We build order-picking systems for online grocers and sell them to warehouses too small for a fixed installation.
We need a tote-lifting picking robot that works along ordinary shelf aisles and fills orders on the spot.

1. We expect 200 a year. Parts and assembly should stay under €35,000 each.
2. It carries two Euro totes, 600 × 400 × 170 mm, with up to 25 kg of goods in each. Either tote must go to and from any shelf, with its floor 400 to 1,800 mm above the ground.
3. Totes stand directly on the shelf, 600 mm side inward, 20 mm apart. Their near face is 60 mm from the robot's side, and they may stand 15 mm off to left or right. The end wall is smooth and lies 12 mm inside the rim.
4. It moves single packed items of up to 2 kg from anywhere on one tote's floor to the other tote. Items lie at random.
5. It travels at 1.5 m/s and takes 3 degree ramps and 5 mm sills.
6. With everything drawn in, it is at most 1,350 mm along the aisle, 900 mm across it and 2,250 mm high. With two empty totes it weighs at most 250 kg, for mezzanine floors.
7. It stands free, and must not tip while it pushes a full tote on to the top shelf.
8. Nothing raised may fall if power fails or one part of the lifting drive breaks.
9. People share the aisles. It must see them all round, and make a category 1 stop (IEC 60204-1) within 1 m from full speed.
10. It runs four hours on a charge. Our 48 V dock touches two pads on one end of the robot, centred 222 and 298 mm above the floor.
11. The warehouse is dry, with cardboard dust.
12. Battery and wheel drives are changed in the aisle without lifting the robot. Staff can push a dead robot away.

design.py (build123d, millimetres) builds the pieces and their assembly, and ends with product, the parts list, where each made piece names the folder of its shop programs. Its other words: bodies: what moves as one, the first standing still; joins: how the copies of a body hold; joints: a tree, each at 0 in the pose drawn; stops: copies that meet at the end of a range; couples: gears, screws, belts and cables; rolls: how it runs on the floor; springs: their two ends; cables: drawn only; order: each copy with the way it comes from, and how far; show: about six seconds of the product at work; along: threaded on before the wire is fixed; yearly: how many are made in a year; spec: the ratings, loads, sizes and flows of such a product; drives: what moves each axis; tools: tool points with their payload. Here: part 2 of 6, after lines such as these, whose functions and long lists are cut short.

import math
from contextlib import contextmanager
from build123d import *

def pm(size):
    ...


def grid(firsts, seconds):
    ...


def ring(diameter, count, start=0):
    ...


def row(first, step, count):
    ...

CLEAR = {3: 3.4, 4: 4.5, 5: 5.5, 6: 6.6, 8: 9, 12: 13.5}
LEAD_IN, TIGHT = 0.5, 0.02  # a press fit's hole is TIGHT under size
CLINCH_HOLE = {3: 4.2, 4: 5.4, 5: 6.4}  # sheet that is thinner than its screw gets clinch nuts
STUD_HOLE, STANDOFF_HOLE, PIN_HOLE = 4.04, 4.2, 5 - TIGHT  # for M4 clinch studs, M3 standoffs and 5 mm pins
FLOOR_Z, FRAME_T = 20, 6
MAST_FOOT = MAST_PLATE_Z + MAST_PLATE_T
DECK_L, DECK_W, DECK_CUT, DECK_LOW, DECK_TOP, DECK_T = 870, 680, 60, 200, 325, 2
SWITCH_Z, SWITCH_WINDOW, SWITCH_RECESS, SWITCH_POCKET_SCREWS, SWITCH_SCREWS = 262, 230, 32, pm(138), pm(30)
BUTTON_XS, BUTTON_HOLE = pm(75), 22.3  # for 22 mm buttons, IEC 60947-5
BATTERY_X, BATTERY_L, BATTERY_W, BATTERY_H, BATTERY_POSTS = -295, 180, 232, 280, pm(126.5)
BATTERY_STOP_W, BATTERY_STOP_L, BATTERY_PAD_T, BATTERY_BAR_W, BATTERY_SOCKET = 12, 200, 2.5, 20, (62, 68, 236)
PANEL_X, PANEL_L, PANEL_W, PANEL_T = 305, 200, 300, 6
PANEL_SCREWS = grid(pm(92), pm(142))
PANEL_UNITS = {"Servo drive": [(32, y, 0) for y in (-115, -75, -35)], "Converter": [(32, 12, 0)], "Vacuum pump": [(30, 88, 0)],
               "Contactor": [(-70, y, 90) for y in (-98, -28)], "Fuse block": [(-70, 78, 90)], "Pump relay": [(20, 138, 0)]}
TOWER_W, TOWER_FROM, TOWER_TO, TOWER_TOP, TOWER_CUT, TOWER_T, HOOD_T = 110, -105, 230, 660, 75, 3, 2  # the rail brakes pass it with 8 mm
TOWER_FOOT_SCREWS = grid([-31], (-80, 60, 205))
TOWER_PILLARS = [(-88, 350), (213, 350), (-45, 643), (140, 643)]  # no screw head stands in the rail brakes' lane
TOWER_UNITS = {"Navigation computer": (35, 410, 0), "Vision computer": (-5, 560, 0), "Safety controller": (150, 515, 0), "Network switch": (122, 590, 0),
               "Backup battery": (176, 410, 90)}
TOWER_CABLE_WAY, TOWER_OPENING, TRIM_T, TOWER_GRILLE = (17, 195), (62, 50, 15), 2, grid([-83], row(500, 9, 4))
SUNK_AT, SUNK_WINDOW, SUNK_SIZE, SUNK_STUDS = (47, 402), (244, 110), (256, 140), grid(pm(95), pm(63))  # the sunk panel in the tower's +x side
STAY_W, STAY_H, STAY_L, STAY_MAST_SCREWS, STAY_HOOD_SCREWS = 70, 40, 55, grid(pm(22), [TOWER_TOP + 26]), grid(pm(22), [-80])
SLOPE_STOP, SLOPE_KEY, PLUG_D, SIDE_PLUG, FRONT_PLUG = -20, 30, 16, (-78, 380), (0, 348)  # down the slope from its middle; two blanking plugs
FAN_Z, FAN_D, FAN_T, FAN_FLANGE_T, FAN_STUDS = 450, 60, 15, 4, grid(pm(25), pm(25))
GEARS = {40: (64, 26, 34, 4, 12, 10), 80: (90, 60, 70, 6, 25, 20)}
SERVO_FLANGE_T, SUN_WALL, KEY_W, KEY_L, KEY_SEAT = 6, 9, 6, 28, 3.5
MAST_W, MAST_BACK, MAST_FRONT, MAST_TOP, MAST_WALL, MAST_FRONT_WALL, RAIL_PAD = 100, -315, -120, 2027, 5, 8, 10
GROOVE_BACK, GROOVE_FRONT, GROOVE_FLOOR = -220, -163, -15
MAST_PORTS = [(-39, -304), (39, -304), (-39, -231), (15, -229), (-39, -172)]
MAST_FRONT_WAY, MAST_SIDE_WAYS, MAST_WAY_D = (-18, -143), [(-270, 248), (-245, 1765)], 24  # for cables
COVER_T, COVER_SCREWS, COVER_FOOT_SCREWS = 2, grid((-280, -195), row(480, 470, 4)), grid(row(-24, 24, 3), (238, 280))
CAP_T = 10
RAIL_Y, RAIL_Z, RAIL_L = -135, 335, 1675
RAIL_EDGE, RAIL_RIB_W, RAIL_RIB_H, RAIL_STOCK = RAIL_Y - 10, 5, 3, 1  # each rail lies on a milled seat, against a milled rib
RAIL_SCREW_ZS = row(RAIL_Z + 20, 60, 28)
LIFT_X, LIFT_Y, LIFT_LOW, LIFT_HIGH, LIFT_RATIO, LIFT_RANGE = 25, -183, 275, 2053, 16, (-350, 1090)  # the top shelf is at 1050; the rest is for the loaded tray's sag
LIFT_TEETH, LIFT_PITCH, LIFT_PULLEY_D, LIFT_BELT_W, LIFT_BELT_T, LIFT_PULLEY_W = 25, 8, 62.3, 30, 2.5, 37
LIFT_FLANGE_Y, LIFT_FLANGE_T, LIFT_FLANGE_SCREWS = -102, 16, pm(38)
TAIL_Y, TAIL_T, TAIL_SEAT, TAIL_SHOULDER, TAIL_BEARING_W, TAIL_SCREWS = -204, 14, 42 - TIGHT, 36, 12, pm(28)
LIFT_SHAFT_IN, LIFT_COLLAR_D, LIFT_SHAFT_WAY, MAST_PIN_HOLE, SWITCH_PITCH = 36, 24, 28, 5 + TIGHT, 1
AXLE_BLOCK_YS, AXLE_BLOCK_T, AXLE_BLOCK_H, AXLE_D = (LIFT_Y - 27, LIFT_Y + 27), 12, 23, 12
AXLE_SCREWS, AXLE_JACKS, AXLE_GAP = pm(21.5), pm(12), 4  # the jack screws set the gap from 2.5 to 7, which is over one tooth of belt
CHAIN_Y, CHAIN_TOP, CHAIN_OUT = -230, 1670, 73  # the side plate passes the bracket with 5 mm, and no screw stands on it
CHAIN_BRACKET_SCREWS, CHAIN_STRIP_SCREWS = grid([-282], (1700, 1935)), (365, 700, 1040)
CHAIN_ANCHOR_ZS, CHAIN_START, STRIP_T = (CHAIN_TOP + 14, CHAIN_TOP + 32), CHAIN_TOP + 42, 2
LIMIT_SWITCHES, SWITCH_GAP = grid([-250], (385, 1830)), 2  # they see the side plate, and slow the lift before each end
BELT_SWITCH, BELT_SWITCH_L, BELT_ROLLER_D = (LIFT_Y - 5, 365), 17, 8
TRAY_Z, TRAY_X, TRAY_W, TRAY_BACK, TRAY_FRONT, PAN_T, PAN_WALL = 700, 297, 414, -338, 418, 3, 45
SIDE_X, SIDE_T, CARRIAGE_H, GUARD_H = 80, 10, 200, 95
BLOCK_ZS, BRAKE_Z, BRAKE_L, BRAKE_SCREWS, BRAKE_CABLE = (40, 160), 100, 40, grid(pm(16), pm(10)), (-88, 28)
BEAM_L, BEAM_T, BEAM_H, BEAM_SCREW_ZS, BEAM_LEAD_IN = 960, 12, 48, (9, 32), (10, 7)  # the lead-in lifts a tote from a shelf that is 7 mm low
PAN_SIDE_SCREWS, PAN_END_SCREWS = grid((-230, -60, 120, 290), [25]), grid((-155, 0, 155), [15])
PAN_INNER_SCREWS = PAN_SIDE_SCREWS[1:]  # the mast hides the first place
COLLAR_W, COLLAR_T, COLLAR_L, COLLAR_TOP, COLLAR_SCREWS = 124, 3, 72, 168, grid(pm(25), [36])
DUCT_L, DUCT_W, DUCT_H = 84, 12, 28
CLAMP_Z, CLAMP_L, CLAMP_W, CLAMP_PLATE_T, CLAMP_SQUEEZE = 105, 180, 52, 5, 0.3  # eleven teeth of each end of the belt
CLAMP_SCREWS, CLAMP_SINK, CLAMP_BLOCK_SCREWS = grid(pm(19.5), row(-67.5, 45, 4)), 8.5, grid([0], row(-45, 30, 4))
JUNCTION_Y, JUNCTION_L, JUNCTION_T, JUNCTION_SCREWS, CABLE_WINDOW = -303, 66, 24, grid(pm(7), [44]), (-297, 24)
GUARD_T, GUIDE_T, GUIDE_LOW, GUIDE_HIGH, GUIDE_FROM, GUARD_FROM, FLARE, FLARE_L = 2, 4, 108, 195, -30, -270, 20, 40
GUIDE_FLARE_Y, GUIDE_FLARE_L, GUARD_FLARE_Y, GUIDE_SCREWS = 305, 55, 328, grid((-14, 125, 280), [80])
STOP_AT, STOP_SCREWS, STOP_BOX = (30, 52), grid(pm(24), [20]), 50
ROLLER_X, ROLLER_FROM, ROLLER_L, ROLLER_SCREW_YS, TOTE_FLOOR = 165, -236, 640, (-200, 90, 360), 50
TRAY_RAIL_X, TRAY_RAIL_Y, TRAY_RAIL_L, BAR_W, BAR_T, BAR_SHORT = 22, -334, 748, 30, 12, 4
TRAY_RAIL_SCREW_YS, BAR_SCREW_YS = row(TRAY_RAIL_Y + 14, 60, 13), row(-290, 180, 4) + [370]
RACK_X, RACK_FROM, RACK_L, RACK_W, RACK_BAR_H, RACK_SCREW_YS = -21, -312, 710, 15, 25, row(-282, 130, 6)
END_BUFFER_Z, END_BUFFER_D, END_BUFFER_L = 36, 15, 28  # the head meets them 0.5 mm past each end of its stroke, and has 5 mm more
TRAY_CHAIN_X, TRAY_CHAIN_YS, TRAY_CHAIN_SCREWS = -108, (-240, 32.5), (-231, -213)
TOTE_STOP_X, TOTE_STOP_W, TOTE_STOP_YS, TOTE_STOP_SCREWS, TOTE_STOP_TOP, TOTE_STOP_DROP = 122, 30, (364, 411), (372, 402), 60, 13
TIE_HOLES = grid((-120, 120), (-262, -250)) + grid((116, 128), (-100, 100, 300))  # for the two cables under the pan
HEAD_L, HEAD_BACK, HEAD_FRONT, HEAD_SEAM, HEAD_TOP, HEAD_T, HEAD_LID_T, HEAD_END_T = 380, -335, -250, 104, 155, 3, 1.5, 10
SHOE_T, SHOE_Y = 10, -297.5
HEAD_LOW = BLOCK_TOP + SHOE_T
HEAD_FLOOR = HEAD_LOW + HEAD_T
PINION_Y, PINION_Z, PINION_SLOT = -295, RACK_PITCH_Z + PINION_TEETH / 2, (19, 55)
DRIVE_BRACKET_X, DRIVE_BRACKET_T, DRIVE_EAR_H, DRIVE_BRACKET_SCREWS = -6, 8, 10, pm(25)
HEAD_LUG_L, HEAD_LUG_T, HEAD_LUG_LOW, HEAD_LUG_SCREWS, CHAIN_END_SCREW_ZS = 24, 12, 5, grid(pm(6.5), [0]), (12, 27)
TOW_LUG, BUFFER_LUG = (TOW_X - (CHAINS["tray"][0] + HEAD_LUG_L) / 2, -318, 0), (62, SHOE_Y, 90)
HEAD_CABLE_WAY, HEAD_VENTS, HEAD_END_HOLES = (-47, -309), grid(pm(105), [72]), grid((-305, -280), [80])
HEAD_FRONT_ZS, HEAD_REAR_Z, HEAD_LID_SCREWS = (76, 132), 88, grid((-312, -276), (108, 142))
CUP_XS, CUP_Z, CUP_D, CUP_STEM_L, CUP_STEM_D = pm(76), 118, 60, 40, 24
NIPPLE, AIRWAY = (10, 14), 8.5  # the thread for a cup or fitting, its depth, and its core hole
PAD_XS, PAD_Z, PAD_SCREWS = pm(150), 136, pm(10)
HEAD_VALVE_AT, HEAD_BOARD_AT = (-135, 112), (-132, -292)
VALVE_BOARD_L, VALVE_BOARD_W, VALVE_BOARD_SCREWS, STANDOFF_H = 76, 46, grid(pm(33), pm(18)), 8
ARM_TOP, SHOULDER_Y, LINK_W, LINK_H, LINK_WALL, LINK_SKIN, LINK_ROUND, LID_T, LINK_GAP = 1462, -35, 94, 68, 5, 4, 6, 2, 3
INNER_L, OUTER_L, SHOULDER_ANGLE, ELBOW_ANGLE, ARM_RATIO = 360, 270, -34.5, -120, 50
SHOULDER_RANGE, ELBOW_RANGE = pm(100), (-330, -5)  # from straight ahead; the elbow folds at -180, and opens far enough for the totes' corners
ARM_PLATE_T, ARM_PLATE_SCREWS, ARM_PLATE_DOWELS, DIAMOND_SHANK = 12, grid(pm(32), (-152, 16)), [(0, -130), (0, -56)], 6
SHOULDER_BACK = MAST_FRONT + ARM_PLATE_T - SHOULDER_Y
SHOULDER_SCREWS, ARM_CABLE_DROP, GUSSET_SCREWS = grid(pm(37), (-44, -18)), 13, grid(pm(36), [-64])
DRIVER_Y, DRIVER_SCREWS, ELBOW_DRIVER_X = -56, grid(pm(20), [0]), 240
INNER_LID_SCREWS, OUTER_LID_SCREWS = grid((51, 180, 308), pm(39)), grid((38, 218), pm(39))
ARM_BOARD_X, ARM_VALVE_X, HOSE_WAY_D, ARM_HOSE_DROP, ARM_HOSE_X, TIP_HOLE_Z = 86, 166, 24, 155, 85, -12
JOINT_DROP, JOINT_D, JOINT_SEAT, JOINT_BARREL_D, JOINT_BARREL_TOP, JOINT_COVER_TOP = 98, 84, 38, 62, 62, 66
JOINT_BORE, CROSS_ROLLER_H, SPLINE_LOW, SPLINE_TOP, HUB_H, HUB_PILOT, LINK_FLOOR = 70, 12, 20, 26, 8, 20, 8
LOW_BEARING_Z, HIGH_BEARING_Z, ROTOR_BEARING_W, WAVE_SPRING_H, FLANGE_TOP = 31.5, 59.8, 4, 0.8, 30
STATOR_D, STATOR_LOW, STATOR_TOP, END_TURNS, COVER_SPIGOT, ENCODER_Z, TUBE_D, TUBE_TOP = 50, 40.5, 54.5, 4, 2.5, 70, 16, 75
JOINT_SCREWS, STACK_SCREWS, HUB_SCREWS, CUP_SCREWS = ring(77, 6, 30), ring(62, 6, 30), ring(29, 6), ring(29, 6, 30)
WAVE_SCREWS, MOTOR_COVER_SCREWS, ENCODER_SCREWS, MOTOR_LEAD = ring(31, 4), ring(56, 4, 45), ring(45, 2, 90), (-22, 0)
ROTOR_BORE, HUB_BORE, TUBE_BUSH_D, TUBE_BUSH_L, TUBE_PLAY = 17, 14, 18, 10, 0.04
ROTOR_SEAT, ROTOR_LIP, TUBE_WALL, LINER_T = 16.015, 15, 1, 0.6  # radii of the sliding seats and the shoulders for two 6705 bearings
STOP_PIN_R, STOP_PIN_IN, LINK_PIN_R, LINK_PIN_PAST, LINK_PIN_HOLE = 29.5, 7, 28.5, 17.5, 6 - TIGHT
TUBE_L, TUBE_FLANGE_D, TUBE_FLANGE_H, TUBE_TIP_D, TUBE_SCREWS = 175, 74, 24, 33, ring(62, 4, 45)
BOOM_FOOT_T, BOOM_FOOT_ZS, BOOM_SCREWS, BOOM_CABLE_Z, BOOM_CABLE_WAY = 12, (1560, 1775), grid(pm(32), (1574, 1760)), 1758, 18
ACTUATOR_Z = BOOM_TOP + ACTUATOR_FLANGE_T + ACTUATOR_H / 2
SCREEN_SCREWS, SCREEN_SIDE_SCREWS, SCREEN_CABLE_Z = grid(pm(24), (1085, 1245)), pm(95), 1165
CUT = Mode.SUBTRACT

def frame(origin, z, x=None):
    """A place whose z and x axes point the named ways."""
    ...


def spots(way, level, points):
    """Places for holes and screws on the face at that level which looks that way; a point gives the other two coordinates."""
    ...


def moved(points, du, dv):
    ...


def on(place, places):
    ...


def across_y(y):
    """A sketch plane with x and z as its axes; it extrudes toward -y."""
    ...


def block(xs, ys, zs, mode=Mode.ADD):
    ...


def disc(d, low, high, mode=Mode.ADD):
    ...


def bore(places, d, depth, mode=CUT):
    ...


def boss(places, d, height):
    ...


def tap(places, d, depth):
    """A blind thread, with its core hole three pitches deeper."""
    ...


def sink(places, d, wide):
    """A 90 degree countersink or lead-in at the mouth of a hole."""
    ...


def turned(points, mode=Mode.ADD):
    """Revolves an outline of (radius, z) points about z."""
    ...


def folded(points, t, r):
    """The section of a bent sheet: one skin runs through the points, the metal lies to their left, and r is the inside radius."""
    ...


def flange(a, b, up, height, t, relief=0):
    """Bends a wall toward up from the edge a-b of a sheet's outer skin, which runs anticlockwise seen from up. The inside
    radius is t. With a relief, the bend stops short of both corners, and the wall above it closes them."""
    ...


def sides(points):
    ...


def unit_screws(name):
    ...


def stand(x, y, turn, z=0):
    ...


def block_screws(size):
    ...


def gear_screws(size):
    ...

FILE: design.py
def make_switch_pocket():
    """Its tabs lie at y = 0, inside the deck's wall."""
    half, tip = SWITCH_WINDOW / 2 + 2, SWITCH_POCKET_SCREWS[1] + 10
    with BuildPart() as pocket:
        section = folded([(tip, 0), (half, 0), (half, -SWITCH_RECESS), (-half, -SWITCH_RECESS), (-half, 0), (-tip, 0)], DECK_T, DECK_T)
        extrude(section, 32, both=True)
        bore(spots("+y", 0, grid(SWITCH_POCKET_SCREWS, [0])), CLINCH_HOLE[4], DECK_T)
        bore(spots("+y", -SWITCH_RECESS, grid(SWITCH_SCREWS, [0])), CLEAR[4], DECK_T)
        bore(spots("+y", -SWITCH_RECESS, [(0, 0)]), 32, DECK_T)
        bore(spots("+y", -SWITCH_RECESS, grid(BUTTON_XS, [0])), BUTTON_HOLE, DECK_T)
    return pocket.part


def make_battery_stop():
    with BuildPart() as stop:
        with BuildSketch():
            RectangleRounded(BATTERY_STOP_W, BATTERY_STOP_L, 2)
        extrude(amount=FRAME_T)
    return stop.part


def make_battery_bar():
    with BuildPart() as bar:
        with BuildSketch():
            SlotCenterToCenter(2 * BATTERY_POSTS[1], BATTERY_BAR_W, rotation=90)
            with Locations(*grid([0], BATTERY_POSTS)):
                Circle(CLEAR[6] / 2, mode=CUT)
        extrude(amount=FRAME_T)
    return bar.part


def make_electronics_plate():
    """Also the drives' heat spreader."""
    with BuildPart() as plate:
        with BuildSketch():
            RectangleRounded(PANEL_L, PANEL_W, 5)
        extrude(amount=PANEL_T)
        bore(spots("+z", PANEL_T, PANEL_SCREWS), CLEAR[6], PANEL_T)
        bore([p for name, places in PANEL_UNITS.items() for at in places for p in on(stand(*at), spots("+z", PANEL_T, unit_screws(name)))], 4, PANEL_T)
    return plate.part


def tower_outline(inset):
    cut = TOWER_CUT - inset * (2 - math.sqrt(2))
    back, front, top = TOWER_FROM + inset, TOWER_TO - inset, TOWER_TOP - inset
    return [(front, DECK_TOP + 1), (front, top - cut), (front - cut, top), (back, top), (back, DECK_TOP + 1)]


TOWER_INSIDE = TOWER_T - TOWER_W / 2
TOWER_SLOPE = Pos(0, TOWER_TO - TOWER_CUT / 2, TOWER_TOP - TOWER_CUT / 2) * Rot(-45, 0, 0)
TOWER_STOP, TOWER_KEY = (TOWER_SLOPE * Pos(0, down, 0) for down in (SLOPE_STOP, SLOPE_KEY))
TOWER_PLUGS = [*spots("-x", -TOWER_W / 2, [SIDE_PLUG]), *spots("+y", TOWER_TO, [FRONT_PLUG])]
FAN = frame((0, TOWER_TO - HOOD_T, FAN_Z), "-y")
SUNK = frame((TOWER_W / 2 - HOOD_T, *SUNK_AT), "-x", "+y")


def tower_unit(name):
    y, z, turn = TOWER_UNITS[name]
    return frame((TOWER_INSIDE, y, z), "+x") * Rot(0, 0, turn)


def make_tower_plate():
    foot = DECK_TOP + 2 * TOWER_T
    with BuildPart() as plate:
        with BuildSketch(Plane.YZ.offset(-TOWER_W / 2)):
            Polygon(*[(y, max(z, foot)) for y, z in tower_outline(0)], align=None)
            with Locations(*TOWER_GRILLE):
                SlotOverall(22, 5, mode=CUT)
        extrude(amount=TOWER_T)
        flange((-TOWER_W / 2, TOWER_FROM, foot), (-TOWER_W / 2, TOWER_TO, foot), "+x", 36, TOWER_T)
        for ys in ((TOWER_FROM, TOWER_FROM + 4), (TOWER_TO - 4, TOWER_TO)):
            block(pm(TOWER_W / 2), ys, (DECK_TOP, foot), CUT)  # clears the hood's walls
        bore(spots("+z", DECK_TOP + TOWER_T, TOWER_FOOT_SCREWS), CLEAR[4], TOWER_T)
        bore(spots("+x", TOWER_INSIDE, TOWER_PILLARS), STUD_HOLE, TOWER_T)
        bore(TOWER_PLUGS[:1], PLUG_D, TOWER_T)
        bore([p for name in TOWER_UNITS for p in on(tower_unit(name), spots("+z", 0, unit_screws(name)))], STUD_HOLE, TOWER_T)
    return plate.part


def make_tower_hood():
    outline = tower_outline(2 * HOOD_T)
    with BuildPart() as hood:
        with BuildSketch(Plane.YZ.offset(TOWER_W / 2)):
            Polygon(*outline, align=None)
        extrude(amount=-HOOD_T)
        for a, b in sides(outline)[:-1]:
            flange((TOWER_W / 2, *b), (TOWER_W / 2, *a), "-x", TOWER_W - TOWER_T - 0.5, HOOD_T, relief=2)
        with BuildSketch(across_y(TOWER_TO)):
            with Locations(*grid(row(-24, 16, 4), (400, 450, 500))):
                SlotOverall(38, 5, rotation=90)
        extrude(amount=HOOD_T, mode=CUT)
        bore(on(FAN, spots("+z", 0, FAN_STUDS)), STUD_HOLE, HOOD_T)
        with BuildSketch(Plane(SUNK)):
            RectangleRounded(*SUNK_WINDOW, 3)
        extrude(amount=-HOOD_T, mode=CUT)
        bore(on(SUNK, spots("+z", 0, SUNK_STUDS)), STUD_HOLE, HOOD_T)
        bore([TOWER_STOP, TOWER_KEY], BUTTON_HOLE, HOOD_T)
        bore(TOWER_PLUGS[1:], PLUG_D, HOOD_T)
        bore(spots("+x", TOWER_W / 2, TOWER_PILLARS), CLEAR[4], HOOD_T)
        bore(spots("+z", TOWER_TOP, STAY_HOOD_SCREWS), CLINCH_HOLE[4], HOOD_T)
    return hood.part


def make_tower_panel():
    """Shuts the hood's window from inside."""
    with BuildPart() as panel:
        with BuildSketch():
            RectangleRounded(*SUNK_SIZE, 5)
            with Locations(*SUNK_STUDS):
                Circle(CLEAR[4] / 2, mode=CUT)
        extrude(amount=HOOD_T)
    return panel.part


def make_tower_stay():
    """Ties the tower's top to the mast, which centres it between the rail brakes and keeps it from swaying"""
    with BuildPart() as stay:
        section = folded([(MAST_FRONT, TOWER_TOP + STAY_H), (MAST_FRONT, TOWER_TOP), (MAST_FRONT + STAY_L, TOWER_TOP)], TOWER_T, TOWER_T)
        extrude(Plane.YZ * section, STAY_W / 2, both=True)
        for plane, points, screw in ((across_y(MAST_FRONT + TOWER_T), STAY_MAST_SCREWS, 5), (Plane.XY.offset(TOWER_TOP), STAY_HOOD_SCREWS, 4)):
            with BuildSketch(plane):
                with Locations(*points):
                    SlotCenterToCenter(4, CLEAR[screw], rotation=90)  # takes up the deck's height and place
            extrude(amount=TOWER_T, mode=CUT)
    return stay.part


# ================================================================ mast and lift
ARM_CABLE_Z, ARM_HOSE_Z = ARM_TOP - ARM_CABLE_DROP, ARM_TOP - ARM_HOSE_DROP


def mast_section():
    """As extruded: two hollows for cables, five screw ports, a pad for each rail, and a groove in the +x side in which the belt returns."""
    half, inner = MAST_W / 2, MAST_W / 2 - MAST_WALL
    with BuildSketch() as section:
        Polygon((-half, MAST_BACK), (half, MAST_BACK), (half, GROOVE_BACK), (GROOVE_FLOOR, GROOVE_BACK), (GROOVE_FLOOR, GROOVE_FRONT),
                (half, GROOVE_FRONT), (half, MAST_FRONT), (-half, MAST_FRONT), align=None)
        fillet(section.vertices().filter_by(lambda v: v.Y < MAST_FRONT), 2)
        for out, back, front in ((RAIL_STOCK, RAIL_EDGE, MAST_FRONT), (RAIL_RIB_H, RAIL_EDGE - RAIL_RIB_W, RAIL_EDGE + RAIL_STOCK)):
            with Locations(*grid(pm(half), [(back + front) / 2])):
                Rectangle(2 * out, front - back)
        with BuildSketch(mode=CUT) as hollows:
            Polygon(*grid(pm(inner), [MAST_BACK + MAST_WALL]), *grid((inner, -inner), [GROOVE_BACK - MAST_WALL]), align=None)
            pad, web, front = half - RAIL_PAD, GROOVE_FLOOR - MAST_WALL, MAST_FRONT - MAST_FRONT_WALL
            Polygon((-inner, GROOVE_BACK), (web, GROOVE_BACK), (web, GROOVE_FRONT + MAST_WALL), (pad, GROOVE_FRONT + MAST_WALL), (pad, front),
                    (-pad, front), (-pad, GROOVE_FRONT + MAST_WALL), (-inner, GROOVE_FRONT), align=None)
            with Locations(*MAST_PORTS):
                RectangleRounded(16, 16, 4, mode=CUT)
            fillet(hollows.vertices().filter_by(lambda v: abs(v.Y - front) < 0.01), 2)
        with Locations(*MAST_PORTS):
            Circle(3.4, mode=CUT)
    return section.sketch


def make_mast():
    half = MAST_W / 2
    with BuildPart() as mast:
        extrude(Plane.XY.offset(MAST_FOOT) * mast_section(), MAST_TOP - MAST_FOOT)
        for side in pm(1):
            block((side * half, side * MAST_W), (RAIL_EDGE, MAST_FRONT), (MAST_FOOT, MAST_TOP), CUT)
        bore(spots("-z", MAST_FOOT, MAST_PORTS) + spots("+z", MAST_TOP, MAST_PORTS), 8, 24)
        rails = grid([RAIL_Y], RAIL_SCREW_ZS)
        bore(spots("+x", half, rails) + spots("-x", -half, rails), 5, RAIL_PAD)
        bore(spots("-y", MAST_BACK, COVER_FOOT_SCREWS), 4, MAST_WALL)
        bore(spots("-x", -half, COVER_SCREWS) + spots("+x", half, CHAIN_BRACKET_SCREWS + grid([CHAIN_Y], CHAIN_ANCHOR_ZS)), 4, MAST_WALL)
        bore(spots("+x", half, grid([CHAIN_Y], CHAIN_STRIP_SCREWS)), 3, MAST_WALL)
        bore(spots("-x", -half, LIMIT_SWITCHES) + spots("+x", GROOVE_FLOOR, [BELT_SWITCH]), 12, MAST_WALL)
        bore(spots("+x", half, MAST_SIDE_WAYS), MAST_WAY_D, MAST_WALL)
        bore(spots("+y", MAST_FRONT, moved(ARM_PLATE_SCREWS, 0, ARM_TOP) + BOOM_SCREWS), 6, MAST_FRONT_WALL)
        bore(spots("+y", MAST_FRONT, moved(ARM_PLATE_DOWELS, 0, ARM_TOP)), MAST_PIN_HOLE, MAST_FRONT_WALL)
        bore(spots("+y", MAST_FRONT, SCREEN_SCREWS + STAY_MAST_SCREWS), 5, MAST_FRONT_WALL)
        bore(spots("+y", MAST_FRONT, grid([0], (SCREEN_CABLE_Z, ARM_HOSE_Z, ARM_CABLE_Z, ACTUATOR_Z, BOOM_CABLE_Z))), 20, MAST_FRONT_WALL)
        with BuildSketch(across_y(MAST_FRONT)):
            with Locations((LIFT_X, MAST_FOOT)):
                SlotCenterToCenter(2 * (LIFT_LOW - MAST_FOOT), LIFT_SHAFT_WAY, rotation=90)  # open below: the mast is lowered over the lift shaft
        extrude(amount=MAST_FRONT - GROOVE_FRONT, mode=CUT)
    return mast.part


def make_mast_cover():
    half, back = MAST_W / 2 + COVER_T, MAST_BACK - COVER_T
    with BuildPart() as cover:
        section = folded([(-half, GROOVE_FRONT + 3), (-half, back), (half, back), (half, back + 14)], COVER_T, COVER_T)
        extrude(Plane.XY.offset(MAST_FOOT + 1) * section, MAST_TOP - MAST_FOOT - 2, dir=(0, 0, 1))
        bore(spots("-x", -half, COVER_SCREWS) + spots("-y", back, COVER_FOOT_SCREWS), CLEAR[5], COVER_T)
        bore(spots("-x", -half, LIMIT_SWITCHES), 19, COVER_T)
    return cover.part


AXLE_FEET = grid([LIFT_X + x for x in AXLE_SCREWS], AXLE_BLOCK_YS)
CAP_BUFFERS = grid(pm(MAST_W / 2 + 16), [RAIL_Y])


def make_mast_cap():
    half, back, ear = MAST_W / 2 + COVER_T, MAST_BACK - COVER_T, MAST_W / 2 + 26
    with BuildPart() as cap:
        with BuildSketch() as outline:
            Polygon((-half, back), (half, back), (half, LIFT_Y - 21), (GROOVE_FLOOR + 2, LIFT_Y - 21), (GROOVE_FLOOR + 2, LIFT_Y + 21), (half, LIFT_Y + 21),
                    (half, RAIL_Y - 11), (ear, RAIL_Y - 11), (ear, MAST_FRONT), (-ear, MAST_FRONT), (-ear, RAIL_Y - 11), (-half, RAIL_Y - 11), align=None)
            fillet(outline.vertices(), 3)
        extrude(amount=CAP_T)
        bore(spots("+z", CAP_T, MAST_PORTS), CLEAR[8], CAP_T)
        sink(spots("+z", CAP_T, MAST_PORTS), CLEAR[8], 18)
        bore(spots("+z", CAP_T, AXLE_FEET), 5, CAP_T)
        bore(spots("+z", CAP_T, CAP_BUFFERS), 4, CAP_T)
    return cap.part


def axle_block(hole):
    """Its underside is z = 0. Two jack screws raise it off the cap to tension the belt, and two screws lock it."""
    with BuildPart() as part:
        with BuildSketch(Plane.XZ):
            Rectangle(54, AXLE_BLOCK_H, align=(Align.CENTER, Align.MIN))
        extrude(amount=AXLE_BLOCK_T / 2, both=True)
        bore(spots("+y", AXLE_BLOCK_T / 2, [(0, LIFT_HIGH - MAST_TOP - CAP_T - AXLE_GAP)]), hole, AXLE_BLOCK_T)
        bore(spots("+z", AXLE_BLOCK_H, grid(AXLE_SCREWS, [0])), CLEAR[5], AXLE_BLOCK_H)
        bore(spots("+z", AXLE_BLOCK_H, grid(AXLE_JACKS, [0])), 6, AXLE_BLOCK_H)
    return part.part


def make_axle_block():
    return axle_block(AXLE_D)


def make_axle_nut_block():
    return axle_block(10)


def make_lift_flange():
    """About the lift's axis; the gear bears on y = 0."""
    foot = MAST_FOOT - LIFT_LOW
    with BuildPart() as plate:
        with BuildSketch(Plane.XZ) as outline:
            Polygon((-48, foot), (48, foot), (48, 45), (-48, 45), align=None)
            fillet(outline.vertices().group_by(Axis.Y)[-1], 16)
        extrude(amount=LIFT_FLANGE_T)
        bore(spots("+y", 0, [(0, 0)]), GEARS[80][1], LIFT_FLANGE_T)
        sink(spots("+y", 0, [(0, 0)]), GEARS[80][1], GEARS[80][1] + 2 * LEAD_IN)
        heads = spots("-y", -LIFT_FLANGE_T, gear_screws(80))
        bore(heads, CLEAR[6], LIFT_FLANGE_T)
        bore(heads, 11, 6.5)
        tap(spots("-z", foot, grid(LIFT_FLANGE_SCREWS, [-LIFT_FLANGE_T / 2])), 8, 18)
    return plate.part


def make_tail_plate():
    """About the lift's axis; its 6004 bearing goes in from y = 0."""
    foot = MAST_FOOT - LIFT_LOW
    with BuildPart() as plate:
        with BuildSketch(Plane.XZ) as outline:
            Polygon((-37, foot), (37, foot), (37, 32), (-37, 32), align=None)
            fillet(outline.vertices().group_by(Axis.Y)[-1], 16)
        extrude(amount=TAIL_T)
        seat = spots("+y", 0, [(0, 0)])
        bore(seat, TAIL_SEAT, TAIL_BEARING_W)
        bore(seat, TAIL_SHOULDER, TAIL_T)
        sink(seat, TAIL_SEAT, TAIL_SEAT + 2 * LEAD_IN)
        tap(spots("-z", foot, grid(TAIL_SCREWS, [-TAIL_T / 2])), 8, 18)
    return plate.part


# Along the lift shaft, from its tail: the pulley's shoulder, the gear's shoulder, and the middles of the two keys.
SHAFT_TAIL = TAIL_Y - TAIL_BEARING_W
SHAFT_STEPS = (LIFT_Y + LIFT_PULLEY_W / 2 - SHAFT_TAIL, LIFT_FLANGE_Y - 5 - SHAFT_TAIL)
SHAFT_KEYS = (LIFT_Y - SHAFT_TAIL, SHAFT_STEPS[1] + LIFT_SHAFT_IN / 2)


def make_lift_shaft():
    r, collar, (low, high) = GEARS[80][5] / 2, LIFT_COLLAR_D / 2, SHAFT_STEPS
    end = high + LIFT_SHAFT_IN
    with BuildPart() as shaft:
        tight, free = r + 0.005, r - 0.01  # k6 for bearing and pulley; the gear's hollow output slides on
        turned([(0, 0), (r - 1, 0), (tight, 1), (tight, low), (collar, low), (collar, high), (free, high), (free, end - 1), (r - 1, end), (0, end)])
        with BuildSketch(Plane.YZ.offset(r)):
            with Locations(*grid([0], SHAFT_KEYS)):
                SlotOverall(KEY_L, KEY_W, rotation=90)  # for DIN 6885 keys
        extrude(amount=-KEY_SEAT, mode=CUT)
    return shaft.part


def make_chain_bracket():
    """Covers the anchor of the lift's energy chain; the cables are tied to its holes."""
    half, web = MAST_W / 2, CHAIN_Y - 32
    with BuildPart() as bracket:
        section = folded([(CHAIN_OUT, CHAIN_Y + 14), (CHAIN_OUT, web + DECK_T), (half, web + DECK_T), (half, web - 35)], DECK_T, DECK_T)
        extrude(Plane.XY.offset(CHAIN_TOP) * section, MAST_TOP - CHAIN_TOP - 2, dir=(0, 0, 1))
        ties = grid((CHAIN_Y - 13, CHAIN_Y + 3), [*CHAIN_ANCHOR_ZS, *(z for first in (1722, 1800, 1878) for z in row(first, 20, 3)), 1948])
        bore(spots("+x", CHAIN_OUT + DECK_T, ties) + spots("+x", half + DECK_T, CHAIN_BRACKET_SCREWS), CLEAR[4], DECK_T)
    return bracket.part


def make_chain_strip():
    """Keeps the swinging chain off the mast."""
    with BuildPart() as strip:
        block((0, STRIP_T), (-20, GROOVE_BACK - CHAIN_Y), (RAIL_Z, CHAIN_START))
        bore(spots("+x", STRIP_T, grid([0], CHAIN_ANCHOR_ZS)), CLEAR[4], STRIP_T)
        bore(spots("+x", STRIP_T, grid([0], CHAIN_STRIP_SCREWS)), CLEAR[3], STRIP_T)
        sink(spots("+x", STRIP_T, grid([0], CHAIN_STRIP_SCREWS)), CLEAR[3], 6.8)  # the chain slides over these screws
    return strip.part


# ================================================================ carriage and trays
LIFT_BLOCK_SCREWS = [p for z in BLOCK_ZS for p in moved(block_screws(20), RAIL_Y, z)] + moved(BRAKE_SCREWS, RAIL_Y, BRAKE_Z)
BELT_BACK, CLAMP_FEET = LIFT_X + LIFT_PULLEY_D / 2 + LIFT_BELT_T, moved(CLAMP_BLOCK_SCREWS, LIFT_Y, CLAMP_Z)


def make_side_plate():
    """Rides on two blocks with a rail brake between them, and carries one tray and its inner guide. Before the guide's flare it lies below the tote's floor."""
    with BuildPart() as plate:
        with BuildSketch(Plane.YZ) as outline:
            Polygon((TRAY_BACK, 0), (TRAY_FRONT, 0), (TRAY_FRONT, BEAM_H), (GUIDE_FLARE_Y, BEAM_H), (GUIDE_FLARE_Y, GUARD_H), (-35, GUARD_H), (-108, CARRIAGE_H),
                    (-175, CARRIAGE_H), (-215, CARRIAGE_H - 40), (-215, GUARD_H), (-255, 56), (TRAY_BACK, 56), align=None)
            fillet(outline.vertices().filter_by(lambda v: TRAY_BACK < v.X < TRAY_FRONT), 10)
            with Locations(CABLE_WINDOW):
                SlotOverall(36, 16, mode=CUT)
            with Locations(*grid((58, 202), [55])):
                SlotOverall(100, 30, mode=CUT)
        extrude(amount=SIDE_T / 2, both=True)
        for points, d in ((LIFT_BLOCK_SCREWS + PAN_INNER_SCREWS, CLEAR[5]), (CLAMP_FEET, CLEAR[6]), ([BRAKE_CABLE], 11), (GUIDE_SCREWS + moved(JUNCTION_SCREWS, JUNCTION_Y, 0), CLEAR[4])):
            bore(spots("+x", SIDE_T / 2, points), d, SIDE_T)
        tap(spots("-y", TRAY_BACK, grid([0], BEAM_SCREW_ZS)) + spots("+y", TRAY_FRONT, grid([0], BEAM_SCREW_ZS)), 6, 15)
    return plate.part


def handed(s, points):
    return [(s * u, v) for u, v in points]


def both_hands(points):
    return list(dict.fromkeys([*points, *handed(-1, points)]))


BEAM_SIDE_SCREWS = grid(pm(SIDE_X + SIDE_T / 2), BEAM_SCREW_ZS)
BEAM_PAN_SCREWS = [p for x in pm(TRAY_X) for p in moved(PAN_END_SCREWS, x, 0)]
END_BUFFERS = grid(pm(TRAY_X + BUFFER_LUG[0]), [END_BUFFER_Z])
BEAM_SECTION = [(0, 0), (BEAM_T, 0), (BEAM_T, BEAM_H - BEAM_LEAD_IN[1]), (BEAM_T - BEAM_LEAD_IN[0], BEAM_H), (0, BEAM_H)]


def make_cross_beam():
    """Its inner face lies at y = 0. It is drilled for both ends of the carriage."""
    with BuildPart() as beam:
        with BuildSketch(Plane.YZ):
            Polygon(*BEAM_SECTION, align=None)
        extrude(amount=BEAM_L / 2, both=True)
        for points, d in ((BEAM_SIDE_SCREWS, CLEAR[6]), (BEAM_PAN_SCREWS, CLEAR[5]), (COLLAR_SCREWS, 5), (END_BUFFERS, 4)):
            bore(spots("+y", BEAM_T, points), d, BEAM_T)
    return beam.part


def make_mast_collar():
    """Keeps hands out of the gap between mast and carriage."""
    half, tip = COLLAR_W / 2, TRAY_BACK + COLLAR_L
    with BuildPart() as collar:
        section = folded([(-half, tip), (-half, TRAY_BACK), (half, TRAY_BACK), (half, tip)], COLLAR_T, COLLAR_T)
        extrude(Plane.XY.offset(BEAM_H + 10) * section, COLLAR_TOP - BEAM_H - 10, dir=(0, 0, 1))
        block(pm(half - 14), (TRAY_BACK, TRAY_BACK + COLLAR_T), (DUCT_H + 0.5, BEAM_H + 10))
        bore(spots("-y", TRAY_BACK, COLLAR_SCREWS), CLEAR[5], COLLAR_T)
    return collar.part


def make_clamp_block():
    """Between the belt's back, at z = 0, and the side plate. The belt is clamped to it in the open, before the side plate goes on."""
    thick = SIDE_X - BELT_BACK
    with BuildPart() as spacer:
        with BuildSketch():
            RectangleRounded(CLAMP_W, CLAMP_L, 3)
        extrude(amount=thick)
        bore(spots("+z", thick, CLAMP_SCREWS), CLEAR[5], thick)
        bore(spots("+z", thick, CLAMP_SCREWS), 9.5, CLAMP_SINK)
        tap(spots("+z", thick, CLAMP_BLOCK_SCREWS), 6, 13)
    return spacer.part

ROLLER_SCREWS, BAR_SCREWS, RACK_SCREWS = grid(pm(ROLLER_X), ROLLER_SCREW_YS), grid([TRAY_RAIL_X], BAR_SCREW_YS), grid([RACK_X], RACK_SCREW_YS)
TRAY_CHAIN_FEET, TOTE_STOP_FEET, TOTE_STOP_CABLE = grid([TRAY_CHAIN_X], TRAY_CHAIN_SCREWS), grid([TOTE_STOP_X], TOTE_STOP_SCREWS), (TOTE_STOP_X, sum(TOTE_STOP_SCREWS) / 2)


def pan_nuts(right=PAN_SIDE_SCREWS, left=PAN_SIDE_SCREWS):
    """On the four walls, looking into the pan."""
    x = TRAY_W / 2 - PAN_T
    return spots("-x", x, right) + spots("+x", -x, left) + spots("+y", TRAY_BACK + PAN_T, PAN_END_SCREWS) + spots("-y", TRAY_FRONT - PAN_T, PAN_END_SCREWS)


def make_tray_pan():
    """Drilled for both hands, so that it serves either tray."""
    x, back, front = TRAY_W / 2 - 2 * PAN_T, TRAY_BACK + 2 * PAN_T, TRAY_FRONT - 2 * PAN_T
    outline = [(x, -270), (x, 325), (175, front), (-175, front), (-x, 325), (-x, -270), (-175, back), (175, back)]
    with BuildPart() as pan:
        with BuildSketch():
            Polygon(*outline, align=None)
        extrude(amount=PAN_T)
        for a, b in sides(outline)[::2]:
            flange((*a, 0), (*b, 0), "+z", PAN_WALL, PAN_T)
        for middle in pm(TOTE_STOP_X):
            block([middle + u for u in pm(TOTE_STOP_W / 2 + 2)], (front, TRAY_FRONT), (15, PAN_WALL), CUT)  # for the tote stop's blade
        for points, d in ((ROLLER_SCREWS + BAR_SCREWS + RACK_SCREWS, CLEAR[5]), (TRAY_CHAIN_FEET + TOTE_STOP_FEET + TIE_HOLES, CLEAR[4]), ([TOTE_STOP_CABLE], 11)):
            bore(spots("+z", PAN_T, both_hands(points)), d, PAN_T)
        for way, level in (("+x", TRAY_W / 2), ("-x", -TRAY_W / 2)):
            bore(spots(way, level, [p for p in LIFT_BLOCK_SCREWS if p[1] < PAN_WALL] + [BRAKE_CABLE]), 11, PAN_T)
        bore(pan_nuts(), CLINCH_HOLE[5], PAN_T)
        for middle in pm(BUFFER_LUG[0]):
            block([middle + u for u in pm(END_BUFFER_D / 2 + 2)], (TRAY_BACK, TRAY_FRONT), (END_BUFFER_Z - END_BUFFER_D / 2 - 2, PAN_WALL), CUT)
    return pan.part


def make_rail_bar():
    with BuildPart() as bar:
        block(pm(BAR_W / 2), (TRAY_RAIL_Y + BAR_SHORT, TRAY_RAIL_Y + TRAY_RAIL_L - BAR_SHORT), (0, BAR_T))
        bore(spots("+z", BAR_T, grid([0], TRAY_RAIL_SCREW_YS)), 4, BAR_T)
        bore(spots("+z", BAR_T, grid([0], BAR_SCREW_YS)), 5, BAR_T)
    return bar.part


def make_rack_bar():
    with BuildPart() as bar:
        block(pm(RACK_W / 2), (RACK_FROM, RACK_FROM + RACK_L), (0, RACK_BAR_H))
        bore(spots("+z", RACK_BAR_H, grid([0], RACK_SCREW_YS)), CLEAR[5], RACK_BAR_H)
    return bar.part


def flared(start, knee, length, low, high, t):
    """A strip whose face lies at x = 0, with a rounded tip that flares toward +x to lead a tote in."""
    tip = (length * math.sin(math.radians(FLARE)), knee + length * math.cos(math.radians(FLARE)))
    strip = extrude(Plane.XY.offset(low) * folded([tip, (0, knee), (0, start)], t, 2 * t), high - low, dir=(0, 0, 1))
    fillet(strip.edges().filter_by(lambda e: abs(e.length - t) < 0.01 and e.center().Y > tip[1] - t), 10)


def make_right_guard():
    with BuildPart() as guard:
        flared(GUARD_FROM, GUARD_FLARE_Y, FLARE_L, 0, GUARD_H, GUARD_T)
        fillet(guard.edges().filter_by(Axis.X).group_by(Axis.Y)[0].sort_by(Axis.Z)[-1], 30)
        bore(spots("+x", GUARD_T, PAN_SIDE_SCREWS), CLEAR[5], GUARD_T)
        bore(spots("+x", GUARD_T, GUIDE_SCREWS + moved(STOP_SCREWS, *STOP_AT)), CLEAR[4], GUARD_T)
    return guard.part


def make_left_guard():
    return mirror(make_right_guard(), Plane.YZ)


def make_right_guide():
    with BuildPart() as guide:
        flared(GUIDE_FROM, GUIDE_FLARE_Y, GUIDE_FLARE_L, GUIDE_LOW, GUIDE_HIGH, GUIDE_T)
        with BuildSketch(Plane.YZ):
            with Locations(*moved(GUIDE_SCREWS, 0, 10)):
                RectangleRounded(30, 64, 5)
        extrude(amount=GUIDE_T)
        bore(spots("+x", GUIDE_T, GUIDE_SCREWS), 4, GUIDE_T)  # the screws end flush, so that no rib of a tote catches
    return guide.part


def make_left_guide():
    return mirror(make_right_guide(), Plane.YZ)


# ================================================================ extractor head
SHOE_SCREWS, DRIVE_FEET = moved(block_screws(15), TRAY_RAIL_X, SHOE_Y), moved(grid([0], DRIVE_BRACKET_SCREWS), DRIVE_BRACKET_X, PINION_Y)
HEAD_LUG_FEET = [tuple((stand(*lug) * Pos(*p)).position)[:2] for lug in (TOW_LUG, BUFFER_LUG) for p in HEAD_LUG_SCREWS]
HEAD_END_X = (HEAD_L - HEAD_END_T) / 2
FRONT_PAD_SCREWS = grid([x + u for x in (*PAD_XS, 0) for u in PAD_SCREWS], [PAD_Z])


def make_head_shoe():
    """Between rail block and head; the drive bracket is screwed to it, so that the pinion keeps its height over the rack."""
    with BuildPart() as shoe:
        with BuildSketch():
            with Locations((TRAY_RAIL_X - 7, PINION_Y)):
                RectangleRounded(52, 59, 2)
        extrude(amount=SHOE_T / 2, both=True)
        bore(spots("+z", SHOE_T / 2, SHOE_SCREWS), CLEAR[4], SHOE_T)
        bore(spots("+z", SHOE_T / 2, DRIVE_FEET), 4, SHOE_T)
    return shoe.part


def make_drive_bracket():
    """About the pinion's axis."""
    foot, half, ear = HEAD_FLOOR - PINION_Z, 19, DRIVE_BRACKET_SCREWS[1] + 5
    with BuildPart() as bracket:
        with BuildSketch(Plane.YZ) as outline:
            right = [(ear, foot), (ear, foot + DRIVE_EAR_H), (half, foot + DRIVE_EAR_H), (half, half)]
            Polygon(*right, *handed(-1, right[::-1]), align=None)
            fillet(outline.vertices().filter_by(lambda v: abs(v.X) == half), 2.5)
        extrude(amount=DRIVE_BRACKET_T / 2, both=True)
        bore(spots("+x", DRIVE_BRACKET_T / 2, [(0, 0)]), GEARS[40][1], DRIVE_BRACKET_T)
        sink(spots("+x", DRIVE_BRACKET_T / 2, [(0, 0)]) + spots("-x", -DRIVE_BRACKET_T / 2, [(0, 0)]), GEARS[40][1], GEARS[40][1] + 2 * LEAD_IN)
        bore(spots("+x", DRIVE_BRACKET_T / 2, gear_screws(40)), CLEAR[4], DRIVE_BRACKET_T)
        bore(spots("+z", foot + DRIVE_EAR_H, grid([0], DRIVE_BRACKET_SCREWS)), CLEAR[4], DRIVE_EAR_H)
    return bracket.part


def make_head_lug():
    with BuildPart() as lug:
        block(pm(HEAD_LUG_L / 2), pm(HEAD_LUG_T / 2), (HEAD_LUG_LOW, HEAD_LOW))
        tap(spots("+z", HEAD_LOW, HEAD_LUG_SCREWS), 4, 11)
        bore(spots("+x", HEAD_LUG_L / 2, grid([0], CHAIN_END_SCREW_ZS)), CLEAR[4], HEAD_LUG_L)
    return lug.part


def head_valve(s):
    """Inside the front wall."""
    return frame((s * HEAD_VALVE_AT[0], HEAD_FRONT - HEAD_T, HEAD_VALVE_AT[1]), "-y")


def make_right_head_body():
    """A channel; the pinion dips through its floor."""
    with BuildPart() as body:
        section = folded([(HEAD_BACK, HEAD_SEAM), (HEAD_BACK, HEAD_LOW), (HEAD_FRONT, HEAD_LOW), (HEAD_FRONT, HEAD_TOP - 2 * HEAD_LID_T)], HEAD_T, HEAD_T)
        extrude(Plane.YZ * section, HEAD_L / 2, both=True)
        with BuildSketch(Plane.XY.offset(HEAD_LOW)):
            with Locations((RACK_X, PINION_Y)):
                RectangleRounded(*PINION_SLOT, 2)
        extrude(amount=HEAD_T, mode=CUT)
        with BuildSketch(across_y(HEAD_BACK + HEAD_T)):
            with Locations(*HEAD_VENTS):
                SlotOverall(80, 8)
        extrude(amount=HEAD_T, mode=CUT)
        for points, d in ((SHOE_SCREWS + DRIVE_FEET + HEAD_LUG_FEET, CLEAR[4]), ([HEAD_CABLE_WAY], HOSE_WAY_D), (moved(VALVE_BOARD_SCREWS, *HEAD_BOARD_AT), STANDOFF_HOLE)):
            bore(spots("+z", HEAD_FLOOR, points), d, HEAD_T)
        sink(spots("+z", HEAD_FLOOR, HEAD_LUG_FEET), CLEAR[4], 9)
        bore(on(head_valve(1), spots("+z", 0, unit_screws("Vacuum valve"))), STUD_HOLE, HEAD_T)
        bore(spots("+y", HEAD_FRONT, grid(pm(HEAD_END_X), HEAD_FRONT_ZS) + FRONT_PAD_SCREWS) + spots("-y", HEAD_BACK, grid(pm(HEAD_END_X), [HEAD_REAR_Z])), CLEAR[4], HEAD_T)
        bore(spots("+y", HEAD_FRONT, grid(CUP_XS, [CUP_Z])), 10.5, HEAD_T)
        bore(spots("+y", HEAD_FRONT, [(0, PAD_Z)]), 7, HEAD_T)
    return body.part


def make_left_head_body():
    return mirror(make_right_head_body(), Plane.YZ)


def make_head_end():
    back, front = HEAD_BACK + HEAD_T, HEAD_FRONT - HEAD_T
    with BuildPart() as end:
        with BuildSketch(Plane.YZ) as outline:
            Polygon((back, HEAD_FLOOR), (front, HEAD_FLOOR), (front, HEAD_TOP - 4), (back, HEAD_TOP - 4), align=None)
            fillet(outline.vertices(), 4)
            with Locations(((back + front) / 2, 82)):
                SlotOverall(44, 28, mode=CUT)
        extrude(amount=HEAD_END_T / 2, both=True)
        bore(spots("+x", HEAD_END_T / 2, HEAD_LID_SCREWS), 4, HEAD_END_T)
        tap(spots("+y", front, grid([0], HEAD_FRONT_ZS)) + spots("-y", back, [(0, HEAD_REAR_Z)]), 4, 8.5)
    return end.part


def make_head_lid():
    t = HEAD_LID_T
    x, back = HEAD_L / 2 - t, HEAD_BACK + 2 * t
    with BuildPart() as lid:
        block(pm(x), (back, HEAD_FRONT), (HEAD_TOP - t, HEAD_TOP))
        flange((x, back, HEAD_TOP), (-x, back, HEAD_TOP), "-z", HEAD_TOP - HEAD_SEAM - 1, t, relief=2)
        for a, b in (((x, HEAD_FRONT), (x, back + 2)), ((-x, back + 2), (-x, HEAD_FRONT))):
            flange((*a, HEAD_TOP), (*b, HEAD_TOP), "-z", HEAD_TOP - HEAD_FLOOR, t)
        bore(spots("+x", x + 2 * t, HEAD_LID_SCREWS), CLEAR[4], 2 * x + 4 * t)
        bore(spots("+x", x + 2 * t, HEAD_END_HOLES), 7, 2 * x + 4 * t)
    return lid.part


def make_cup_stem():
    """M10 in both ends, for a cup and a hose fitting."""
    with BuildPart() as stem:
        r, c = CUP_STEM_D / 2, LEAD_IN
        turned([(AIRWAY / 2, 0), (r - c, 0), (r, c), (r, CUP_STEM_L - c), (r - c, CUP_STEM_L), (AIRWAY / 2, CUP_STEM_L)])
        bore(spots("+z", CUP_STEM_L, [(0, 0)]) + spots("-z", 0, [(0, 0)]), *NIPPLE)
    return stem.part


def make_head_pad():
    """A plain bumper beside each cup."""
    with BuildPart() as pad:
        with BuildSketch():
            RectangleRounded(38, 24, 4)
        extrude(amount=16)
        bore(spots("+z", 16, grid(PAD_SCREWS, [0])), 4, 16)
    return pad.part


# ================================================================ joint cartridge, the same in shoulder and elbow
def make_joint_housing():
    """The lower rotor bearing is bonded into it from above, on a shoulder that takes the wave generator's thrust."""
    r, barrel, seat, c, floor = JOINT_D / 2 - 0.015, JOINT_BARREL_D / 2, JOINT_BORE / 2, LEAD_IN, LOW_BEARING_Z + ROTOR_BEARING_W
    with BuildPart() as housing:
        turned([(seat + c, 0), (r, 0), (r, JOINT_SEAT - c), (r - c, JOINT_SEAT), (barrel, JOINT_SEAT), (barrel, JOINT_BARREL_TOP),
                (STATOR_D / 2 + c, JOINT_BARREL_TOP), (STATOR_D / 2, JOINT_BARREL_TOP - c), (STATOR_D / 2, STATOR_LOW), (24.2, STATOR_LOW), (24.2, floor),
                (ROTOR_SEAT + 0.3, floor), (ROTOR_SEAT, floor - 0.3), (ROTOR_SEAT, LOW_BEARING_Z), (ROTOR_LIP, LOW_BEARING_Z), (ROTOR_LIP, FLANGE_TOP),
                (26.5, FLANGE_TOP), (26.5, SPLINE_TOP), (seat, SPLINE_TOP), (seat, c)])
        bore(spots("-z", 0, JOINT_SCREWS), CLEAR[4], JOINT_SEAT)
        tap(spots("-z", SPLINE_TOP, STACK_SCREWS), 3, 8)
        tap(spots("+z", JOINT_BARREL_TOP, MOTOR_COVER_SCREWS), 3, 7)
    return housing.part


def make_joint_spacer():
    with BuildPart() as spacer:
        r = JOINT_BORE / 2 - 0.1
        turned([(27, CROSS_ROLLER_H), (r, CROSS_ROLLER_H), (r, SPLINE_LOW - LEAD_IN), (r - LEAD_IN, SPLINE_LOW), (27, SPLINE_LOW)])
        bore(spots("+z", SPLINE_LOW, STACK_SCREWS), CLEAR[3], SPLINE_LOW - CROSS_ROLLER_H)
    return spacer.part


def make_rotor_shaft():
    """The bush in its top centres the cable tube, and keeps the gear's grease from the encoders."""
    pilot, flange_top, top, seat, bush = SPLINE_TOP - 2.5, FLANGE_TOP - 0.5, ENCODER_Z - 1, 12.503, TUBE_BUSH_D / 2  # j5 for two 6705 bearings
    with BuildPart() as shaft:
        turned([(ROTOR_BORE / 2, pilot), (9.7, pilot), (10, pilot + 0.3), (10, SPLINE_TOP), (19, SPLINE_TOP), (19, flange_top), (13.5, flange_top),
                (13.5, LOW_BEARING_Z), (seat, LOW_BEARING_Z), (seat, top - LEAD_IN), (seat - LEAD_IN, top), (bush + 0.3, top), (bush, top - 0.3),
                (bush, top - TUBE_BUSH_L), (ROTOR_BORE / 2, top - TUBE_BUSH_L)])
        bore(spots("-z", SPLINE_TOP, WAVE_SCREWS), 3, flange_top - SPLINE_TOP)
    return shaft.part


def make_motor_cover():
    """The upper rotor bearing floats in it, under a wave spring."""
    spigot, low, r, ceiling = STATOR_D / 2 - 0.02, JOINT_BARREL_TOP - COVER_SPIGOT, JOINT_BARREL_D / 2, HIGH_BEARING_Z + ROTOR_BEARING_W + WAVE_SPRING_H
    with BuildPart() as cover:
        turned([(ROTOR_SEAT + 0.3, low), (spigot, low), (spigot, JOINT_BARREL_TOP), (r, JOINT_BARREL_TOP), (r, JOINT_COVER_TOP), (ROTOR_LIP - 0.5, JOINT_COVER_TOP),
                (ROTOR_LIP - 0.5, ceiling), (ROTOR_SEAT, ceiling), (ROTOR_SEAT, low + 0.3)])
        for points, d in ((MOTOR_COVER_SCREWS, CLEAR[3]), (ENCODER_SCREWS, 3), ([MOTOR_LEAD], 4.5)):
            bore(spots("+z", JOINT_COVER_TOP, points), d, JOINT_COVER_TOP - low)
    return cover.part


def make_output_hub():
    """Centres the driven link on the bearing, and carries the cable tube."""
    pilot, c = HUB_PILOT / 2 - 0.01, LEAD_IN
    with BuildPart() as hub:
        turned([(HUB_BORE / 2 + c, -HUB_H - 4), (pilot - c, -HUB_H - 4), (pilot, -HUB_H - 4 + c), (pilot, -HUB_H), (21, -HUB_H), (21, 0), (pilot, 0), (pilot, 8 - c),
                (pilot - c, 8), (TUBE_D / 2 + 0.05, 8), (TUBE_D / 2 + 0.05, -4), (HUB_BORE / 2, -4), (HUB_BORE / 2, -HUB_H - 4 + c)])
        bore(spots("+z", 0, HUB_SCREWS), CLEAR[4], HUB_H)
    return hub.part


def make_cable_tube():
    """Ground outside to run in the rotor's bush, a standard 16 x 18 x 10."""
    with BuildPart() as tube:
        disc(TUBE_D - TUBE_PLAY, -4, TUBE_TOP)
        disc(TUBE_D - 2 * TUBE_WALL, -4, TUBE_TOP, CUT)
    return tube.part


# ================================================================ arm (each link about its inner axis, with its top at z = 0)
TUB_H = LINK_H - LID_T
SHOULDER_WELL = JOINT_DROP + HUB_H - LINK_H - LINK_GAP
LINK_ROOM, UNDER_WELL, WELL_D, BARREL_ROOM = LINK_W - 2 * LINK_WALL, -SHOULDER_WELL - LINK_FLOOR, JOINT_D + 2, JOINT_BARREL_D + 2
# Rooms for boards and ways for cables: ends along x and y, corner radius and ceiling.
SHOULDER_POCKETS = [(pm(29), (DRIVER_Y - 11.5, DRIVER_Y + 11.5), 11, -LINK_SKIN), (pm(10), (DRIVER_Y, -15), 9, -LINK_SKIN)]
INNER_POCKETS = [((54, 177), pm(LINK_ROOM / 2), 12, -LINK_SKIN), ((183, 305), pm(LINK_ROOM / 2), 12, -LINK_SKIN),
                 ((20, 200), pm(13), 12, UNDER_WELL), ((290, INNER_L - 15), pm(10), 9, -LINK_SKIN)]
OUTER_POCKETS = [((44, 214), pm(LINK_ROOM / 2), 12, -LINK_SKIN), ((15, 70), pm(22), 12, -LINK_FLOOR), ((185, OUTER_L + 16), pm(15), 12, -LINK_SKIN)]


def joint_socket(place, rim):
    """The bores and threads that take a cartridge from below."""
    mouth = on(place, spots("-z", -rim, [(0, 0)]))
    bore(mouth, JOINT_D, rim - JOINT_DROP + JOINT_SEAT)
    sink(mouth, JOINT_D, JOINT_D + 2 * LEAD_IN)
    bore(mouth, BARREL_ROOM, rim - LINK_SKIN)
    tap(on(place, spots("-z", JOINT_SEAT - JOINT_DROP, JOINT_SCREWS)), 4, 14)


# Buffered pins in a driven link meet the cartridge's pin 2.5 degrees past each end of the range; one pin serves both ends of the elbow's.
SHOULDER_PINS = [ring(2 * LINK_PIN_R, 1, turn)[0] for turn in pm(SHOULDER_RANGE[1] + LINK_PIN_PAST)]
ELBOW_PINS = ring(2 * LINK_PIN_R, 1, -ELBOW_RANGE[1] - LINK_PIN_PAST)


def hub_seat(z, pins):
    """Where a driven link is screwed to an output hub."""
    bore(spots("+z", z, [(0, 0)]), HUB_PILOT, LINK_FLOOR)
    sink(spots("+z", z, [(0, 0)]), HUB_PILOT, HUB_PILOT + 2 * LEAD_IN)
    bore(spots("+z", z, HUB_SCREWS), CLEAR[4], LINK_FLOOR)
    bore(spots("+z", z, pins), LINK_PIN_HOLE, LINK_FLOOR)


def link_outline(length):
    with BuildSketch(mode=Mode.PRIVATE) as outline:
        with Locations((length / 2, 0)):
            SlotCenterToCenter(length, LINK_W)
    return outline.sketch


def pockets_from_below(pockets):
    for xs, ys, r, ceiling in pockets:
        outline = Pos(sum(xs) / 2, sum(ys) / 2, ceiling) * Face(Wire.make_rect(xs[1] - xs[0], ys[1] - ys[0]))
        extrude(outline.fillet_2d(r, outline.vertices()), LINK_H + ceiling, dir=(0, 0, -1), mode=CUT)


def make_arm_plate():
    """z from the top of the shoulder; its back lies on the mast at y = 0."""
    with BuildPart() as plate:
        with BuildSketch(across_y(ARM_PLATE_T)):
            with Locations((0, -70)):
                RectangleRounded(LINK_W, 200, 6)
        extrude(amount=ARM_PLATE_T)
        bore(spots("-y", 0, ARM_PLATE_SCREWS + SHOULDER_SCREWS), CLEAR[6], ARM_PLATE_T)
        bore(spots("-y", 0, SHOULDER_SCREWS), 11, 6.5)
        for point, d in zip(ARM_PLATE_DOWELS, (PIN_HOLE, DIAMOND_SHANK - TIGHT)):
            bore(spots("-y", 0, [point]), d, ARM_PLATE_T)
        bore(spots("-y", 0, grid([0], (-ARM_CABLE_DROP, -ARM_HOSE_DROP))), 12, ARM_PLATE_T)  # M12 x 1, for the arm's plug and hose union
    return plate.part


def make_shoulder_housing():
    with BuildPart() as housing:
        with BuildSketch():
            Circle(LINK_W / 2)
            Rectangle(LINK_W, -SHOULDER_BACK, align=(Align.CENTER, Align.MAX))
        extrude(amount=-LINK_H)
        fillet(housing.edges().group_by(Axis.Z)[-1].filter_by(lambda e: e.center().Y > SHOULDER_BACK + 1), LINK_ROUND)
        joint_socket(Rot(0, 0, 90), LINK_H)
        pockets_from_below(SHOULDER_POCKETS)
        tap(spots("-z", -LINK_H, GUSSET_SCREWS), 4, 9)
        tap(spots("-y", SHOULDER_BACK, SHOULDER_SCREWS), 6, 16)
        bore(spots("-y", SHOULDER_BACK, [(0, -ARM_CABLE_DROP)]), 16, 8)
    return housing.part


def make_shoulder_gusset():
    """Shuts the shoulder's pocket from below at z = 0, and carries its driver board."""
    with BuildPart() as gusset:
        block(pm(LINK_W / 2 - 3), (SHOULDER_BACK + 0.5, -JOINT_D / 2 - 1), (-2, 0))
        with BuildSketch():
            Polygon((-28, SHOULDER_BACK + 0.5), (28, SHOULDER_BACK + 0.5), (28, -59), (0, -52), (-28, -59), align=None)
        extrude(amount=-52)
        block(pm(24), (SHOULDER_BACK + 0.5, -62), (-49, -5), CUT)
        boss(spots("+z", 0, moved(DRIVER_SCREWS, 0, DRIVER_Y)), 7, STANDOFF_H)
        bore(spots("+z", STANDOFF_H, moved(DRIVER_SCREWS, 0, DRIVER_Y)), 2.3, STANDOFF_H + 1)
        bore(spots("+z", 0, GUSSET_SCREWS), CLEAR[4], 2)
    return gusset.part


def make_inner_link():
    with BuildPart() as link:
        extrude(link_outline(INNER_L), -TUB_H)
        fillet(link.edges().group_by(Axis.Z)[-1], LINK_ROUND)
        disc(WELL_D, -SHOULDER_WELL, 0, CUT)  # the shoulder's cartridge hangs in it
        disc(LINK_ROOM, -TUB_H, UNDER_WELL, CUT)
        pockets_from_below(INNER_POCKETS)
        joint_socket(Pos(INNER_L, 0, 0), TUB_H)
        hub_seat(-SHOULDER_WELL, SHOULDER_PINS)
        tap(spots("-z", -TUB_H, INNER_LID_SCREWS), 4, 10)
    return link.part


def make_outer_link():
    with BuildPart() as link:
        extrude(link_outline(OUTER_L), -TUB_H)
        fillet(link.edges().group_by(Axis.Z)[-1], LINK_ROUND)
        disc(LINK_ROOM, -TUB_H, -LINK_FLOOR, CUT)
        pockets_from_below(OUTER_POCKETS)
        hub_seat(0, ELBOW_PINS)
        tap(spots("-z", -TUB_H, OUTER_LID_SCREWS + moved(TUBE_SCREWS, OUTER_L, 0)), 4, 11)
        bore(spots("+x", OUTER_L + LINK_W / 2, [(0, TIP_HOLE_Z)]), 5.5, LINK_W / 2 - 14)  # lets the valve breathe
    return link.part


def make_inner_lid():
    with BuildPart() as lid:
        with BuildSketch():
            add(link_outline(INNER_L))
            with Locations((INNER_L, 0)):
                Circle(LINK_W / 2 + 0.5, mode=CUT)
            with Locations((INNER_L - 20, 0)):
                Rectangle(LINK_W, LINK_W + 2, align=(Align.MIN, Align.CENTER), mode=CUT)
        extrude(amount=LID_T)
        bore(spots("+z", LID_T, INNER_LID_SCREWS), CLEAR[4], LID_T)
        bore(spots("+z", LID_T, moved(DRIVER_SCREWS, ELBOW_DRIVER_X, 0)), STANDOFF_HOLE, LID_T)
        bore(spots("+z", LID_T, [(ARM_HOSE_X, 0)]), HOSE_WAY_D, LID_T)
    return lid.part
